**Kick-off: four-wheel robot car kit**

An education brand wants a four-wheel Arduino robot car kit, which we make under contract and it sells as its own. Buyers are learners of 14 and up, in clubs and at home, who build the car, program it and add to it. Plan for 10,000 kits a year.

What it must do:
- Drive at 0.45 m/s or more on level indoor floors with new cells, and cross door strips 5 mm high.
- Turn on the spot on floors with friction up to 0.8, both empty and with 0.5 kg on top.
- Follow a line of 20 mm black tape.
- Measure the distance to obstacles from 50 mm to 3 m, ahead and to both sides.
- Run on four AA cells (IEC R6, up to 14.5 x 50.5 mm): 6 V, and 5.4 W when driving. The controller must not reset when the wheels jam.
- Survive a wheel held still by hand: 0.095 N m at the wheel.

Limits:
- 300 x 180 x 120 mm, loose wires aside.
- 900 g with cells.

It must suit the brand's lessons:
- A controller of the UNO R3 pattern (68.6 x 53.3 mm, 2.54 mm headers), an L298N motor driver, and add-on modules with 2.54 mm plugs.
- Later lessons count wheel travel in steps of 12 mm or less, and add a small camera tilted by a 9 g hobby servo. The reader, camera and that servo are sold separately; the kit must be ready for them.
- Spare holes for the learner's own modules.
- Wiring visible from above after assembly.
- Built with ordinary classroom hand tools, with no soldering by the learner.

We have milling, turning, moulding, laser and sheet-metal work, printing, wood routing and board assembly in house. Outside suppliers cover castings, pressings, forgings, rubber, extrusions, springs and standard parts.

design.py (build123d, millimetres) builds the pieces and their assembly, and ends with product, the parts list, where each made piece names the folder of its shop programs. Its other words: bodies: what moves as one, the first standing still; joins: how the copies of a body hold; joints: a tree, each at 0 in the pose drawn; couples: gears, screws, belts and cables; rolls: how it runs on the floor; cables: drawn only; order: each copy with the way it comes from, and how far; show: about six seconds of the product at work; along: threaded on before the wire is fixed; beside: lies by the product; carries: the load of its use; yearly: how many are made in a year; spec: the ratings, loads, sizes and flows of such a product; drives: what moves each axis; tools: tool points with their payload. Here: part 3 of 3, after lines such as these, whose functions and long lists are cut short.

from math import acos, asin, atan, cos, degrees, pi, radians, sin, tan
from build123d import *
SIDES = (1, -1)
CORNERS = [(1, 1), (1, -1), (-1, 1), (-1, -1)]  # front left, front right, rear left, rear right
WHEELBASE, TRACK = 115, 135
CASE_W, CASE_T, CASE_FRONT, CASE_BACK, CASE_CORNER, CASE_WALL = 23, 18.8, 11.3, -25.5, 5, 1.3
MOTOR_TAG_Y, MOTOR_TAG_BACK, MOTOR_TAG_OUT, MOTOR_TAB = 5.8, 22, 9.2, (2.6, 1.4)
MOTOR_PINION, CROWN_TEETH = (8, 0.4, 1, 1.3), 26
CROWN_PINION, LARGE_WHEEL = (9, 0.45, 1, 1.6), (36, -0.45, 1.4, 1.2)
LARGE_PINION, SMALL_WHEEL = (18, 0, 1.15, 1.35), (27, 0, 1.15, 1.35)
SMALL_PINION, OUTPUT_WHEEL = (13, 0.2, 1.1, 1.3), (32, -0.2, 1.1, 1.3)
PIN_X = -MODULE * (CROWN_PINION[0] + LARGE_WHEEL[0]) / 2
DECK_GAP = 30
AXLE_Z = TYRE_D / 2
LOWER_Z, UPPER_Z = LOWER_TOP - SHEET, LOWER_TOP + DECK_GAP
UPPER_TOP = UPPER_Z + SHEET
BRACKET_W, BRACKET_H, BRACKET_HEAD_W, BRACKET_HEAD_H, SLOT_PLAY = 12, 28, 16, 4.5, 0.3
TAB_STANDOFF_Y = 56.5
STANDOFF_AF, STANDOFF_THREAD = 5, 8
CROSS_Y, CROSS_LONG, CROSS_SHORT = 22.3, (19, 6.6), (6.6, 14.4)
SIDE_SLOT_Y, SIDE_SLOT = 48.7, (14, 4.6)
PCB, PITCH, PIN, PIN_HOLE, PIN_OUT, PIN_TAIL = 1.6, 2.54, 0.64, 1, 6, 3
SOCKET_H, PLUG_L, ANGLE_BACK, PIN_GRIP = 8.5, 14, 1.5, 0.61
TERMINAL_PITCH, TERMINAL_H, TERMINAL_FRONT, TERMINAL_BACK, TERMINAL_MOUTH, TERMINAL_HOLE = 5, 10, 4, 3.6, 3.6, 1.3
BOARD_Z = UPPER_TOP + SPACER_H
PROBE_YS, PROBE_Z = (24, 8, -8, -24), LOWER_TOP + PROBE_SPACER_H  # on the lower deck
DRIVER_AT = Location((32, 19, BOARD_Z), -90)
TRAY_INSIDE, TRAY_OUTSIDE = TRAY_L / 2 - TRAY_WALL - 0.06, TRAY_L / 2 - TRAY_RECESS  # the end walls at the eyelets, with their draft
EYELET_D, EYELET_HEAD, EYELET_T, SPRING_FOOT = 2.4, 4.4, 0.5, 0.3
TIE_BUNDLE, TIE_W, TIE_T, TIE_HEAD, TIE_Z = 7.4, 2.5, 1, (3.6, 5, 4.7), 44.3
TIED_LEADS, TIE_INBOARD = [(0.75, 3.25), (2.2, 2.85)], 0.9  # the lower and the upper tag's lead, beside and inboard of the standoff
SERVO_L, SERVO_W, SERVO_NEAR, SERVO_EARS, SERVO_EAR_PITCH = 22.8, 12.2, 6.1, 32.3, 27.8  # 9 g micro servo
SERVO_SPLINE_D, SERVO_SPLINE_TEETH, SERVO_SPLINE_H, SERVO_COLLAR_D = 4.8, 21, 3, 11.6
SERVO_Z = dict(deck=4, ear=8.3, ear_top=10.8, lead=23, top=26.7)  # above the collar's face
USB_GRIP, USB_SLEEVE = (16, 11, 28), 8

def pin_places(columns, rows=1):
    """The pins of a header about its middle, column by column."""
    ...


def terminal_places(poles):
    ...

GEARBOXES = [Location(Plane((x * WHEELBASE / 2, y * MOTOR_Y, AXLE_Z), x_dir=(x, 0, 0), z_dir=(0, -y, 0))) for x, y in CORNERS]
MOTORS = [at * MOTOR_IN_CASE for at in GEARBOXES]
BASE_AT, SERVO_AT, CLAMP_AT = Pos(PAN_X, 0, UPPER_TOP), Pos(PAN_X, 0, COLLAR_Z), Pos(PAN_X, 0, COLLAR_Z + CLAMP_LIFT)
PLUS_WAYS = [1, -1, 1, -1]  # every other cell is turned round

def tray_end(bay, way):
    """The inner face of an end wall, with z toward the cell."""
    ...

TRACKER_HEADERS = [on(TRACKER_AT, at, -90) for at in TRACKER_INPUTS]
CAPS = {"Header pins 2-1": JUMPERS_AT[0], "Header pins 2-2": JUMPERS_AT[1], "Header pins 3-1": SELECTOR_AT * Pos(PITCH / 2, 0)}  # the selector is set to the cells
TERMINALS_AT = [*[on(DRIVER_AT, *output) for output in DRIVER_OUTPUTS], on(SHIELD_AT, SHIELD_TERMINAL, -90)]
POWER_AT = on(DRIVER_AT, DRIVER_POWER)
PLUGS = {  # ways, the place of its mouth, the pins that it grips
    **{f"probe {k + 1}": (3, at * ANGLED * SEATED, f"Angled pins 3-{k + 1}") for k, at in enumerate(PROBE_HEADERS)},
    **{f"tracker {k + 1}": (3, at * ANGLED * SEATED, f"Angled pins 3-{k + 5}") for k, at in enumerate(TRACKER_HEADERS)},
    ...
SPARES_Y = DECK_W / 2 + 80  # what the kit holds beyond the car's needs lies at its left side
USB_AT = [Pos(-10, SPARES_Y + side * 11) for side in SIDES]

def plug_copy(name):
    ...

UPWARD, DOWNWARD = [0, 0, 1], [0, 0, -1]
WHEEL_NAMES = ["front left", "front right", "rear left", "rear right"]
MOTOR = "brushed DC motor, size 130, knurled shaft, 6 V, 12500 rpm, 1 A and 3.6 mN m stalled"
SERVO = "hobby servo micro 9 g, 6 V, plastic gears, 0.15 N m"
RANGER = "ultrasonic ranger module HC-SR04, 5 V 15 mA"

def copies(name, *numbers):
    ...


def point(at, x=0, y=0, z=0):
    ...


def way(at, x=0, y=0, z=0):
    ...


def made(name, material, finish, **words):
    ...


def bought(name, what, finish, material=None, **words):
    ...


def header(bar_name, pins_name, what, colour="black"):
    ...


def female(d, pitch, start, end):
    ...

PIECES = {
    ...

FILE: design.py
    **made("Motor pinion", "PA6", "white plastic"),
    **made("Crown gear", "acetal (POM)", "white plastic"),
    **made("Large gear", "PA6", "white plastic"),
    **made("Small gear", "acetal (POM)", "white plastic"),
    **made("Output shaft", "acetal (POM)", "white plastic"),
    **made("Encoder disc", "ABS", "black plastic"),
    **made("Rim", "ABS", "#f5b80f plastic"),
    **made("Tyre", "rubber NR", "black rubber"),
    **made("Pan base", "ABS", "black plastic"),
    **made("Left clamp", "ABS", "black plastic"),
    **made("Right clamp", "ABS", "black plastic"),
    **made("Tilt cradle", "ABS", "black plastic"),
    **made("Battery tray", "PP", "black plastic"),
    **made("Heat sink", "aluminium 6063-T6", "black anodised"),
    **made("Controller board", "FR4", "#1d5f8a plastic"),
    **made("Shield board", "FR4", "#2a7394 plastic"),
    **made("Driver board", "FR4", "#d21f26 plastic"),
    **made("Tracker board", "FR4", "#c4202c plastic"),
    **made("Probe board", "FR4", "#c4202c plastic"),
    **bought("Standoff", "hexagon standoff M3 x 30, 5 across flats, brass, female both ends", "brass", "brass C360",
             threads=[female(3, 0.5, 0, STANDOFF_THREAD), female(3, 0.5, DECK_GAP, DECK_GAP - STANDOFF_THREAD)]),
    # Acrylic bears neither a hard pull nor liquid locker, so the machine screws have a dry locking patch, which their names leave out
    **{name: {"bought": size, "finish": "nickel"} for name, size in {
        "Deck screw": "ISO7045 M3x8", "Motor screw": "ISO7045 M3x30", "Base screw": "ISO7045 M3x10", "Board screw": "ISO7045 M3x12",
        "Probe screw": "ISO7045 M3x12", "Sink screw": "ISO7045 M3x6", "Small base screw": "ISO7045 M2x8", "Small board screw": "ISO7045 M2x12",
        "Spline screw": "ISO7045 M2x4", "Tray screw": "ISO10642 M3x10", "Case screw": "TAPPING 2x14", "Clamp screw": "TAPPING 2x7",
        "Horn screw": "TAPPING 1.4x6", "Motor nut": "ISO4032 M3", "Deck nut": "ISO4032 M3", "Probe nut": "ISO4032 M3", "Small nut": "ISO4032 M2",
        "Tray washer": "ISO7089 M3", "Gear pin": "ISO2338 2x18"}.items()},
    **bought("Board spacer", "nylon spacer sleeve 3.2 x 6 x 5", "white plastic", "PA6"),
    **bought("Small spacer", "nylon spacer sleeve 2.2 x 4 x 5", "white plastic", "PA6"),
    **bought("Probe spacer", "nylon spacer sleeve 3.2 x 6 x 3", "white plastic", "PA6"),
    **bought("Motor can", MOTOR, "zinc steel", "steel DC01", grams=5.5),
    **bought("Motor magnets", MOTOR, "dark grey plastic", "ferrite", grams=4),
    **bought("Motor cap", MOTOR, "black plastic", "PA6", grams=1),
    **bought("Motor brushes", MOTOR, "brass", "phosphor bronze", grams=0.2),
    **bought("Motor rotor", MOTOR, "steel", "electrical steel M400-50A", grams=4.3),
    **bought("Motor coils", MOTOR, "copper", "copper", grams=2),
    **bought("Servo case", SERVO, "#1746c8 plastic", "PC", grams=3),
    **bought("Servo screws", SERVO, "nickel", "steel DC01"),
    **bought("Servo output", SERVO, "white plastic", "acetal (POM)", grams=0.4, threads=[female(2, 0.4, -SERVO_SPLINE_H, 1)]),
    **bought("Servo gears", SERVO, "white plastic", "acetal (POM)", grams=0.6),
    **bought("Servo motor", SERVO, "zinc steel", "steel DC01", grams=3.6),
    **bought("Servo board", SERVO, "green plastic", "FR4", grams=1.4),
    **bought("Cross horn", "servo horn, cross, 21 teeth 4.8 mm", "white plastic", "PA6"),
    **bought("Double horn", "servo horn, two arms, 21 teeth 4.8 mm", "white plastic", "PA6"),
    **bought("Single horn", "servo horn, one arm, 21 teeth 4.8 mm", "white plastic", "PA6"),
    **bought("Ranger board", RANGER, "#1d5f8a plastic", "FR4", grams=2.8),
    **bought("Ranger cans", RANGER, "aluminium", "aluminium 1050-H14", grams=4.4),
    **bought("Ranger gauzes", RANGER, "black plastic", "PA6", grams=0.1),
    **bought("Ranger chips", RANGER, "black plastic", "bakelite", grams=0.6),
    **header("Ranger bar", "Ranger pins", RANGER),
    "Cell": {"bought": "CELL AA", "finish": "#2c8a3c paint", "grams": 23.5},
    **bought("Plus eyelet", "battery contact eyelet 2.4 x 2.5 with a coned head, nickel-plated brass", "nickel", "brass C260", set=True),
    **bought("Spring eyelet", "eyelet 2.4 x 3, nickel-plated brass", "nickel", "brass C260", set=True),
    **bought("Contact spring", "conical battery contact spring for AA cells, free length 8, 1.4 N/mm", "nickel", "spring steel", flexible=True),
    **bought("Cell fuse", "resettable strap fuse (PTC), holds 1.75 A, trips at 3.5 A, 15 V", "nickel", "nickel silver", grams=0.2),
    **bought("Cable tie", "cable tie 2.5 x 100, nylon, 80 N", "white plastic", "PA6", flexible=True),
    **bought("Bridge chip", "L298N dual bridge driver, Multiwatt 15, 2 A a channel", "black plastic", "bakelite", grams=5),
    **bought("Infrared lamp", "infrared LED 5 mm, 940 nm, 1.3 V 0.03 W", "clear", "acrylic", grams=0.3),
    **bought("Infrared receiver", "phototransistor 5 mm with daylight filter", "black plastic", "acrylic", grams=0.3),
    **{name: piece for n in (6, 8, 10) for name, piece in bought(f"Socket {n}", f"pin socket 2.54 mm, 1 x {n}", "black plastic", "PBT-GF30").items()},
    **{name: piece for n in (2, 3, 4, 6, 8) for name, piece in header(f"Header bar {n}", f"Header pins {n}", f"pin header 2.54 mm, 1 x {n}").items()},
    **{name: piece for n in (3, 6) for name, piece in header(f"Angled bar {n}", f"Angled pins {n}", f"angled pin header 2.54 mm, 1 x {n}", "yellow").items()},
    **header("Port bar", "Port pins", "pin header 2.54 mm, 3 x 4"),
    **header("Analog bar", "Analog pins", "pin header 2.54 mm, 3 x 6"),
    **header("Strip bar", "Strip pins", "pin header 2.54 mm, 1 x 20"),
    **{name: piece for n in (1, 2, 3, 4, 6) for name, piece in bought(f"Plug {n}", f"crimp socket plug 2.54 mm, 1 x {n}, 3 A", "black plastic", "PBT-GF30").items()},

    **bought("Jumper cap", "jumper cap 2.54 mm", "black plastic", "PBT-GF30"),
    **{name: piece for n in (2, 3) for name, piece in {
        **bought(f"Terminal housing {n}", f"screw terminal block 5 mm, {n} poles, 10 A", "#2f6fc0 plastic", "PA6"),
        **bought(f"Terminal clamps {n}", f"screw terminal block 5 mm, {n} poles, 10 A", "nickel", "brass C260")}.items()},
    **bought("USB grip", "USB cable A to B, 0.5 m", "#1668c8 plastic", "PVC"),
    **bought("USB A shell", "USB cable A to B, 0.5 m", "nickel", "steel DC01", grams=1.5),
    **bought("USB B shell", "USB cable A to B, 0.5 m", "nickel", "steel DC01", grams=1.5),
}

SERVO_PARTS = [f"Servo {name}-1" for name in ("case", "screws", "gears", "motor", "board")]
RANGER_PARTS = [f"Ranger {name}-1" for name in ("board", "cans", "gauzes", "chips", "pins", "bar")]
BODIES = {"frame": [], "head": SERVO_PARTS + ["Left clamp-1", "Right clamp-1"] + RANGER_PARTS + copies("Clamp screw", 1, 2) + [plug_copy("ranger")]}
JOINTS = [{"name": "pan", "type": "hinge", "on": "frame", "moves": "head", "at": point(SERVO_AT), "axis": UPWARD, "range": [-90, 90]}]
DRIVES = [{"joint": "pan", "by": ["Servo output-1", "Servo case-1"], "rated": 0.05, "peak": 0.15, "speed": 500}]
# The drives are rated as the car feeds them, from new cells through the bridge; the two wheels of a side can only be driven together
CELL_VOLTS, CELL_OHMS, LOGIC_AMPS, CRUISE_AMPS = 6, 0.7, 0.25, 0.9  # four cells with their fuse
BRIDGE_DROP = {"stalled": 2.3, "running": 2}  # volts
MOTOR_OHMS, MOTOR_TORQUE, MOTOR_SPEED = 6, 0.0036, 12500  # N m an ampere; degrees a second a volt
REDUCTION, EFFICIENCY, STEADY_AMPS = 48, 0.66, 0.19
STALL_AMPS = (CELL_VOLTS - BRIDGE_DROP["stalled"] - LOGIC_AMPS * CELL_OHMS) / (MOTOR_OHMS + len(WHEEL_NAMES) * CELL_OHMS)  # 0.4 in each motor
RUNNING_VOLTS = CELL_VOLTS - BRIDGE_DROP["running"] - CRUISE_AMPS * CELL_OHMS


def wheel_torque(amps):
    return round(amps * MOTOR_TORQUE * REDUCTION * EFFICIENCY, 3)


# A spin turn at friction 0.8 takes 0.03 N m a wheel, and 0.05 with the payload: loaded, the car spins only on floors up to friction 0.7
WHEEL_DRIVE = {"rated": wheel_torque(STEADY_AMPS), "peak": wheel_torque(STALL_AMPS), "speed": round(RUNNING_VOLTS * MOTOR_SPEED / REDUCTION, -1)}
GEARMOTOR_STALL = wheel_torque(5 / MOTOR_OHMS)
JOINS, COUPLES, GEARMOTOR_STEPS = [], [], []


def put(names, direction=None, travel=20):
    return {"put": [names] if isinstance(names, str) else names, **({"from": direction, "travel": travel} if direction else {})}


def group(name, *steps):
    return {"group": name, "steps": list(steps)}


for k, (place, gearbox, (_, side)) in enumerate(zip(WHEEL_NAMES, GEARBOXES, CORNERS), 1):
    own = lambda *names: [f"{name}-{k}" for name in names]
    inward, backward = way(gearbox, z=1), way(gearbox, x=-1)
    stages = [  # body, its copies, a point on its axis, the axis, teeth of the gear before it over its own
        ("wheel", own("Output shaft", "Rim", "Tyre", "Encoder disc"), point(gearbox), [0, 1, 0], None),
        ("small gear", own("Small gear"), point(gearbox, PIN_X), [0, 1, 0], -OUTPUT_WHEEL[0] / SMALL_PINION[0]),
        ("large gear", own("Large gear"), point(gearbox), [0, 1, 0], -SMALL_WHEEL[0] / LARGE_PINION[0]),
        ("crown gear", own("Crown gear"), point(gearbox, PIN_X), [0, 1, 0], -LARGE_WHEEL[0] / CROWN_PINION[0]),
        ("rotor", own("Motor pinion", "Motor rotor", "Motor coils"), point(gearbox, CASE_BACK), way(gearbox, x=1), side * CROWN_TEETH / MOTOR_PINION[0])]
    for before, (name, members, at, axis, ratio) in zip([None] + stages, stages):
        BODIES[f"{place} {name}"] = members
        JOINTS.append({"name": f"{place} {name}", "type": "hinge", "on": "frame", "moves": f"{place} {name}", "at": at, "axis": axis})
        if before:
            COUPLES.append({"follows": f"{place} {name}", "drive": f"{place} {before[0]}", "ratio": ratio, "between": [members[0], before[1][0]]})
    DRIVES.append({"joint": f"{place} wheel", "by": own("Motor can", "Motor rotor"), **WHEEL_DRIVE})
    JOINS += [[*own("Motor pinion", "Motor rotor"), "press"], [*own("Rim", "Output shaft"), "press"], [*own("Encoder disc", "Output shaft"), "press"],
              [*own("Tyre", "Rim"), "press"],  # stretched over the lips
              [*own("Motor strap", "Gear case"), "snap"], [*own("Motor strap", "Gear cover"), "snap"]]
    GEARMOTOR_STEPS += [
        group(f"{place} motor", put(own("Motor can", "Motor magnets", "Motor cap", "Motor brushes", "Motor rotor", "Motor coils")),
              put(own("Motor pinion"), way(gearbox, x=1), 10)),
        group(f"{place} gearmotor", put(own("Gear case")), put(own("Gear pin"), inward), put(own("Crown gear"), inward), put(f"@{place} motor", inward, 25),
              put(own("Large gear"), inward), put(own("Small gear"), inward), put(own("Output shaft"), inward, 35), put(own("Gear cover"), inward, 25),
              put(copies("Case screw", 2 * k - 1, 2 * k), inward), put(own("Motor strap"), backward, 30), put(own("Encoder disc"), inward, 10)),
        group(f"{place} wheel", put(own("Rim")), put(own("Tyre"), way(gearbox, z=-1), 30))]

SOLDERED = {  # board: the parts on it that are drawn
    "Controller board-1": [["Socket 10-1"], ["Socket 8-1"], ["Socket 8-2"], ["Socket 6-1"]],
    "Shield board-1": [[f"Port pins-{k}", f"Port bar-{k}"] for k in range(1, 5)]
    + [["Analog pins-1", "Analog bar-1"], ["Header pins 3-1", "Header bar 3-1"], ["Terminal clamps 2-3", "Terminal housing 2-3"]],
    "Driver board-1": [["Bridge chip-1"], ["Header pins 4-1", "Header bar 4-1"], ["Terminal clamps 3-1", "Terminal housing 3-1"]]
    + [[f"Header pins 2-{k}", f"Header bar 2-{k}"] for k in (1, 2, 3)] + [[f"Terminal clamps 2-{k}", f"Terminal housing 2-{k}"] for k in (1, 2)],
    "Tracker board-1": [[f"Angled pins 3-{k}", f"Angled bar 3-{k}"] for k in range(5, 9)] + [["Angled pins 6-1", "Angled bar 6-1"]],
    **{f"Probe board-{k}": [[f"Angled pins 3-{k}", f"Angled bar 3-{k}"], [f"Infrared lamp-{k}"], [f"Infrared receiver-{k}"]] for k in range(1, 5)},
}
STACK = [[f"Header pins {n}-{k}", f"Header bar {n}-{k}"] for n in (8, 6) for k in (1, 2)]
JOINS += [[part[0], board, "solder"] for board, parts in SOLDERED.items() for part in parts] + [[part[0], "Shield board-1", "solder"] for part in STACK]
# Sockets, plugs and jumper caps grip their pins with sprung contacts, and pull off by hand
JOINS += [[part[0], socket, "press"] for part, socket in zip(STACK, ("Socket 10-1", "Socket 8-1", "Socket 8-2", "Socket 6-1"))]
JOINS += [[plug_copy(name), plug[2], "press"] for name, plug in PLUGS.items()] + [[f"Jumper cap-{k}", pins, "press"] for k, pins in enumerate(CAPS, 1)]
JOINS += [[f"{name} eyelet-{k}", "Battery tray-1", "stake"] for name in ("Plus", "Spring") for k in range(1, 5)]
JOINS += [[*part, "press"] for parts in [*SOLDERED.values(), STACK] for part in parts if len(part) == 2]  # pins and clamps in their insulators
JOINS += [[f"Cell-{k}", "Battery tray-1", "rests"] for k in range(1, 5)]
JOINS += [["Ranger board-1", f"{name} clamp-1", "glue"] for name in ("Left", "Right")]  # hot melt
JOINS += [["Servo case-1", f"{name} clamp-1", "clamp"] for name in ("Left", "Right")]
JOINS += [["Cell fuse-1", eyelet_copy, "solder"] for eyelet_copy in ("Spring eyelet-2", "Plus eyelet-3")]
JOINS += [[f"Cable tie-{k}", f"Standoff-{k + 4}", "tie"] for k in (1, 2)]


def board_steps(board):
    return [put(board), *[put(part, UPWARD, 10) for part in SOLDERED[board]]]


def plug_step(name):
    return put(plug_copy(name), way(PLUGS[name][1], z=1), PIN_OUT + 1)


def run(name, first, last):
    return copies(name, *range(first, last + 1))


PROBE_PLUGS = [f"probe {k}" for k in range(1, 5)]
ORDER = [
    *GEARMOTOR_STEPS,
    group("controller", *board_steps("Controller board-1")),
    group("shield", *board_steps("Shield board-1"), *[put(part, DOWNWARD, 10) for part in STACK], put("Jumper cap-3", UPWARD, 10)),
    group("driver", put("Driver board-1"), put("Bridge chip-1", UPWARD, 10), put("Heat sink-1", UPWARD, 30), put("Sink screw-1", way(DRIVER_AT, y=-1), 10),
          *board_steps("Driver board-1")[2:], put(run("Jumper cap", 1, 2), UPWARD, 10)),
    group("tracker", *board_steps("Tracker board-1")),
    *[group(f"probe {k}", *board_steps(f"Probe board-{k}"), plug_step(name)) for k, name in enumerate(PROBE_PLUGS, 1)],
    group("battery holder", put("Battery tray-1"), *[step for k, end in enumerate(PLUS_WAYS, 1) for step in (
        put(f"Plus eyelet-{k}", [end, 0, 0], 5), put(f"Contact spring-{k}", UPWARD), put(f"Spring eyelet-{k}", [-end, 0, 0], 5))], put("Cell fuse-1", [1, 0, 0], 5)),
    group("pan head", put("Pan base-1"), put("Cross horn-1", UPWARD), put(run("Horn screw", 1, 2), UPWARD)),
    group("upper deck", put("Deck-2"), put("@pan head", UPWARD), put(run("Base screw", 1, 2) + run("Small base screw", 1, 2), UPWARD),
          put(run("Deck nut", 10, 11) + run("Small nut", 2, 3), DOWNWARD), put(SERVO_PARTS + ["Servo output-1"], UPWARD), put("Spline screw-1", DOWNWARD),
          put("Right clamp-1", [0, -1, 0]), put("Left clamp-1", [0, 1, 0]), put(run("Clamp screw", 1, 2), [0, 1, 0]), put(RANGER_PARTS, [1, 0, 0]),
          put(run("Board spacer", 1, 9) + ["Small spacer-1"], UPWARD), put(["@controller"], UPWARD), put("@driver", UPWARD), put("@tracker", UPWARD),
          put(run("Board screw", 1, 9) + ["Small board screw-1"], UPWARD), put(run("Deck nut", 1, 9) + ["Small nut-1"], DOWNWARD), put("@shield", UPWARD),
          put("@battery holder", UPWARD), put(run("Tray screw", 1, 2), UPWARD), put(run("Tray washer", 1, 2), DOWNWARD), put(run("Deck nut", 12, 13), DOWNWARD)),
    put("Deck-1"),
    put(run("Motor bracket", 1, 4), DOWNWARD, BRACKET_H),
    *[step for k, (place, (_, side)) in enumerate(zip(WHEEL_NAMES, CORNERS), 1) for step in (
        put(f"@{place} gearmotor", UPWARD, 30), put(f"Motor bracket-{k + 4}", DOWNWARD, BRACKET_H),
        put(run("Motor screw", 2 * k - 1, 2 * k), [0, side, 0], 35), put(run("Motor nut", 2 * k - 1, 2 * k), [0, -side, 0], 8))],
    put(run("Probe screw", 1, 4), DOWNWARD), put(run("Probe spacer", 1, 4), UPWARD), *[put(f"@probe {k}", UPWARD) for k in range(1, 5)],
    put(run("Probe nut", 1, 4), UPWARD),
    put(run("Standoff", 1, 6), UPWARD), put(run("Deck screw", 1, 6), DOWNWARD), {**put(run("Cable tie", 1, 2)), "in_place": "tied"},
    put("@upper deck", UPWARD, 30), put(run("Deck screw", 7, 12), UPWARD),
    *[put(f"@{place} wheel", [0, side, 0]) for place, (_, side) in zip(WHEEL_NAMES, CORNERS)],
    *[plug_step(name) for name in PLUGS if name not in PROBE_PLUGS],
    put(run("Cell", 1, 4), UPWARD),
    put(["Tilt cradle-1", "Double horn-1", "Single horn-1"], UPWARD),
    *[put([f"Strip bar-{k}", f"Strip pins-{k}"], UPWARD) for k in (1, 2)],
    put(["USB grip-1", "USB A shell-1", "USB grip-2", "USB B shell-1"], UPWARD),
]

# Supply: four AA cells in series, 6 V; about 0.9 A when driving, 1.5 A in a skid turn, 2.3 A with all motors and the servo stalled.
# A resettable fuse between the middle cells guards every lead. The kit has no switch or stop button: taking out a cell cuts everything.
#   Battery rail, 6 V: holder's leads -> shield terminal -> second pair -> driver terminal, all 0.3 mm2 (5 A).
#     Behind each of the two terminals a MOSFET blocks reversed cells.
#   Port rail, the shield's digital rows (servo, 0.7 A stalled): the selector's cap takes it from the battery rail, or for small modules from the logic rail.
#   VIN, 6.6 V 0.3 A: a step-up converter on the shield, which holds it down to 3 V at the cells
#     The controller's DC jack (7 to 12 V) feeds VIN too; the converter's diode keeps it from the cells, the ports and the motors.
#   Logic rail, 5 V 0.4 A: the controller's low-drop regulator, or USB through a diode -> analogue rows -> tracker (80 mA), ranger (15 mA)
#     and, by one jumper to its terminal, the driver's logic (40 mA). The driver's own regulator is for higher voltages, and its link is open.
#   Wheel motors: the left two on bridge A, the right two on bridge B with red and black swapped, each bridge 2 A; two leads to each motor.
#     D11, D10 steer bridge A and D6, D5 bridge B, by four jumpers. There are no brakes, and the encoder discs have no readers.
#   Pan servo: its own three-core lead to port D9. Ranger: trigger D12, echo D13. Tracker: A0 to A3; three jumpers to each probe.

LEAD_D, JUMPER_D, LINK_D, USB_D = 1.5, 1.2, 0.6, 4
RIBBON_PITCH = 1.25
RAINBOW = ["#6b3a1e", "#d0241c", "#f07818", "#f2d020", "#1f9a48", "#1f5fc0", "#7a3fa0", "#8a8a8a", "#f2f2f2", "#151515"]
BROWN, RED, ORANGE, BLACK = *RAINBOW[:3], RAINBOW[-1]
ALONG, ACROSS = Vector(1, 0, 0), Vector(0, 1, 0)


def rounded(corners, radius=6, body="frame"):
    """Points and headings along a line of corners, each bent to that radius, or to what its legs have room for."""
    corners = [Vector(corner) for corner in corners]
    legs = [b - a for a, b in zip(corners, corners[1:])]
    turns = [0, *[tan(radians(a.get_angle(b)) / 2) for a, b in zip(legs, legs[1:])], 0]
    room = [leg.length / max(turns[k] + turns[k + 1], 1e-6) for k, leg in enumerate(legs)]
    stations = [(corners[0], legs[0])]
    for k in range(1, len(legs)):
        before, after, r = legs[k - 1].normalized(), legs[k].normalized(), min(radius, room[k - 1], room[k])
        stations.append((corners[k] - before * r * turns[k], before))
        if turns[k] > 0.3:
            stations.append((corners[k] + (after - before).normalized() * r * ((1 + turns[k] ** 2) ** 0.5 - 1), before + after))
        stations.append((corners[k] + after * r * turns[k], after))
    stations.append((corners[-1], legs[-1]))
    apart = [station for last, station in zip([None] + stations, stations) if not last or (station[0] - last[0]).length > 0.3]
    return [[body, [round(v, 3) for v in at], [round(v, 4) for v in heading.normalized()]] for at, heading in apart]


def cable(d, colour, through):
    return {"d": d, "finish": f"{colour} plastic" if colour.startswith("#") else colour, "through": through}


def contacts(name, *beyond):
    """The way of each wire out of a plug: from the tip of its pin to the plug's back, and so far beyond."""
    ways, at, _ = PLUGS[name]
    return [[Vector(point(at, x, y, z)) for z in (PIN_OUT, PLUG_L, *[PLUG_L + out for out in beyond])] for x, y in pin_places(ways)]


def ribbon(colours, starts, corners, ends):
    """Jumpers led side by side; each corner has the step from one wire to the next."""
    middle = (len(starts) - 1) / 2
    return [cable(JUMPER_D, colour, rounded([*start, *[Vector(at) + step * (k - middle) for at, step in corners], *end[::-1]], 4.5))
            for k, (colour, start, end) in enumerate(zip(colours, starts, ends))]


def arch(colours, starts, ends, body="frame"):
    """Jumpers that stand in a free loop between their two ends."""
    return [cable(JUMPER_D, colour, rounded(start, body=body) + rounded(end[::-1])) for colour, start, end in zip(colours, starts, ends)]


def pole(at, poles, number, aside, out):
    """A wire's last stretch into a screw terminal."""
    return [point(at, terminal_places(poles)[number][0] + aside, y, TERMINAL_MOUTH) for y in (-TERMINAL_FRONT - out, 0.8 - TERMINAL_FRONT, 0)]


CABLES = []
for motor, (end, side) in zip(MOTORS, CORNERS):  # motor leads: tied to the middle standoff, then up through the side slot
    for number, colour in enumerate((RED, BLACK)):
        tag = Vector(point(motor, SIDES[number] * MOTOR_TAG_Y, 0.2 - MOTOR_TAG_OUT, -MOTOR_TAG_BACK - 1))
        beside, inboard = TIED_LEADS[tag.Z > AXLE_Z]
        x, y = end * beside, side * (TAB_STANDOFF_Y - inboard)
        mouth = pole(TERMINALS_AT[side < 0], 2, number if side > 0 else 1 - number, 0.8 * end, 5)
        high = BOARD_Z + (11 if side > 0 else 19) - 1.8 * x
        slot = [(x, side * SIDE_SLOT_Y, z) for z in (UPPER_Z + 1, high)]
        CABLES.append(cable(LEAD_D, colour, rounded([tag, (x, y, tag.Z), (x, y, TIE_Z + 3), *slot, (mouth[0][0], 60 if side > 0 else -20, high - 2), *mouth], 5.6)))

TAGS = {(k, end): Vector(point(tray_end(k, end), z=TRAY_INSIDE - TRAY_OUTSIDE - EYELET_T)) for k in range(4) for end in SIDES}
CABLES += [cable(LINK_D, "nickel", rounded([TAGS[bay, -end] - ALONG * end * LINK_D / 2 for bay in (k, k + 1)])) for k, end in enumerate(PLUS_WAYS) if end > 0]
BATTERY_TERMINAL = TERMINALS_AT[2]
CABLES += [  # the holder's leads, and the pair that goes on to the driver
    cable(LEAD_D, RED, rounded([TAGS[0, 1], TAGS[0, 1] + ALONG * 6, (-57, 51, 72), *pole(BATTERY_TERMINAL, 2, 0, 0.8, 16)])),
    cable(LEAD_D, BLACK, rounded([TAGS[3, 1], TAGS[3, 1] + ALONG * 7, (-56, 5, 73), (-61, 44, 77), *pole(BATTERY_TERMINAL, 2, 1, 0.8, 9)])),
    cable(LEAD_D, RED, rounded([*pole(BATTERY_TERMINAL, 2, 0, -0.8, 6)[::-1], (6.2, 41, 81), *pole(POWER_AT, 3, 0, 0, 4.5)])),
    cable(LEAD_D, BLACK, rounded([*pole(BATTERY_TERMINAL, 2, 1, -0.8, 6)[::-1], (-38, 40, 84), (6.2, 38, 84), *pole(POWER_AT, 3, 1, 0, 4.5)])),
]

RISER_X, RISER_LEAN, FAN_X = WHEELBASE / 2 + 7, 5.6, WHEELBASE / 2 + 19
for k in range(len(PROBE_YS)):  # probe jumpers: up through the front arm of the right cross opening, 4 behind all that the pan head sweeps
    aside, plug_y = (1.5 - k) * RIBBON_PITCH, TRACKER_HEADERS[k].position.Y
    nested = ALONG * RIBBON_PITCH * (-1 if plug_y > aside - CROSS_Y else 1)  # the front wire goes to the farthest pin
    stacked = Vector(0, 0, nested.X)
    corners = [((FAN_X, 3.4 * aside - CROSS_Y, UPPER_Z - 4.5), stacked - ACROSS * RIBBON_PITCH), ((RISER_X, aside - CROSS_Y, UPPER_Z - 3.6), nested + stacked),
               ((RISER_X, aside - CROSS_Y, UPPER_TOP + 0.6), nested), ((RISER_X + RISER_LEAN, plug_y, BOARD_Z + PCB + PITCH / 2), nested - ACROSS * PITCH)]
    CABLES += ribbon(RAINBOW[3 * k:] + RAINBOW, contacts(f"probe {k + 1}", 5)[::-1], corners, contacts(f"tracker {k + 1}"))
CABLES.append(cable(JUMPER_D, ORANGE, rounded([*contacts("driver supply", 5)[0], (-20, 21, 92), (6.2, 21, 82), *pole(POWER_AT, 3, 2, 0, 4.5)])))  # the driver's 5 V

SERVO_LEAD = [[point(SERVO_AT, x - SERVO_NEAR, (1 - k) * RIBBON_PITCH, SERVO_Z["lead"] + rise) for x, rise in ((2.5, 0), (-8, 0), (-8, 8))] for k in range(3)]
TRACKER_LEAD = [[*wire, wire[-1] + Vector(0, 0, 28)] for wire in contacts("tracker out", 12)]
RANGER_SUPPLY = contacts("ranger supply", 6)
CABLES += arch(RAINBOW[3:7], contacts("D11 D10", 1) + contacts("D6 D5", 1), contacts("driver in", 10))
CABLES += arch(RAINBOW[4:], TRACKER_LEAD, contacts("A0 to A3", 3) + contacts("tracker supply", 1))
CABLES += arch([ORANGE, RED, BROWN], SERVO_LEAD, contacts("D9", 8), "head")
CABLES += arch(RAINBOW[1:5], contacts("ranger"), [RANGER_SUPPLY[0], *contacts("D13 D12", 6)[::-1], RANGER_SUPPLY[1]], "head")

USB_ENDS = [[point(at, x, 0, USB_GRIP[1] / 2) for x in (-USB_GRIP[2], -USB_GRIP[2] - 6)] for at in USB_AT]
HANK = [(-70, 13, 2), (-135, 17, 2), (-135, -14, 2), (-52, -14, 2), (-52, 15, 10), (-140, 14, 6), (-140, -17, 6), (-70, -13, 7)]
CABLES.append(cable(USB_D, "#1668c8", rounded([*USB_ENDS[0], *[(x, SPARES_Y + y, z) for x, y, z in HANK], *USB_ENDS[1][::-1]], 15)))

product = {
    "name": "Four-wheel Arduino robot car kit",
    "yearly": 10000,
    "pieces": PIECES,
    "bodies": BODIES,
    "joins": JOINS,
    "joints": JOINTS,
    "couples": COUPLES,
    "drives": DRIVES,
    "rolls": {"along": [1, 0, 0], "wheels": [[f"{place} wheel", f"Tyre-{k}"] for k, place in enumerate(WHEEL_NAMES, 1)]},
    "tools": [{"on": "Deck-2", "at": [0, 0, UPPER_TOP], "payload_kg": 0.5}],
    "carries": [{"on": ["Deck-2"], "newtons": 5}],
    "cables": CABLES,
    "beside": ["Tilt cradle-1", "Double horn-1", "Single horn-1", *run("Strip bar", 1, 2), *run("Strip pins", 1, 2), *run("USB grip", 1, 2),
               "USB A shell-1", "USB B shell-1"],
    "order": ORDER,
    "show": [
        {"move": {"roll": 200}, "seconds": 1.8},
        {"move": {"pan": 75}, "seconds": 0.7},
        {"move": {"pan": -75}, "seconds": 1.2},
        {"move": {"pan": 0}, "seconds": 0.7},
        {"move": {"roll": 0}, "seconds": 1.8},
    ],
    "spec": {
        "grams": 730,  # with cells, an estimate from the masses of the units
        "volts": 6,
        "watts": 5.4,
        "loads": [{"joint": f"{place} wheel", "newton_metres": GEARMOTOR_STALL} for place in WHEEL_NAMES],
    },
}
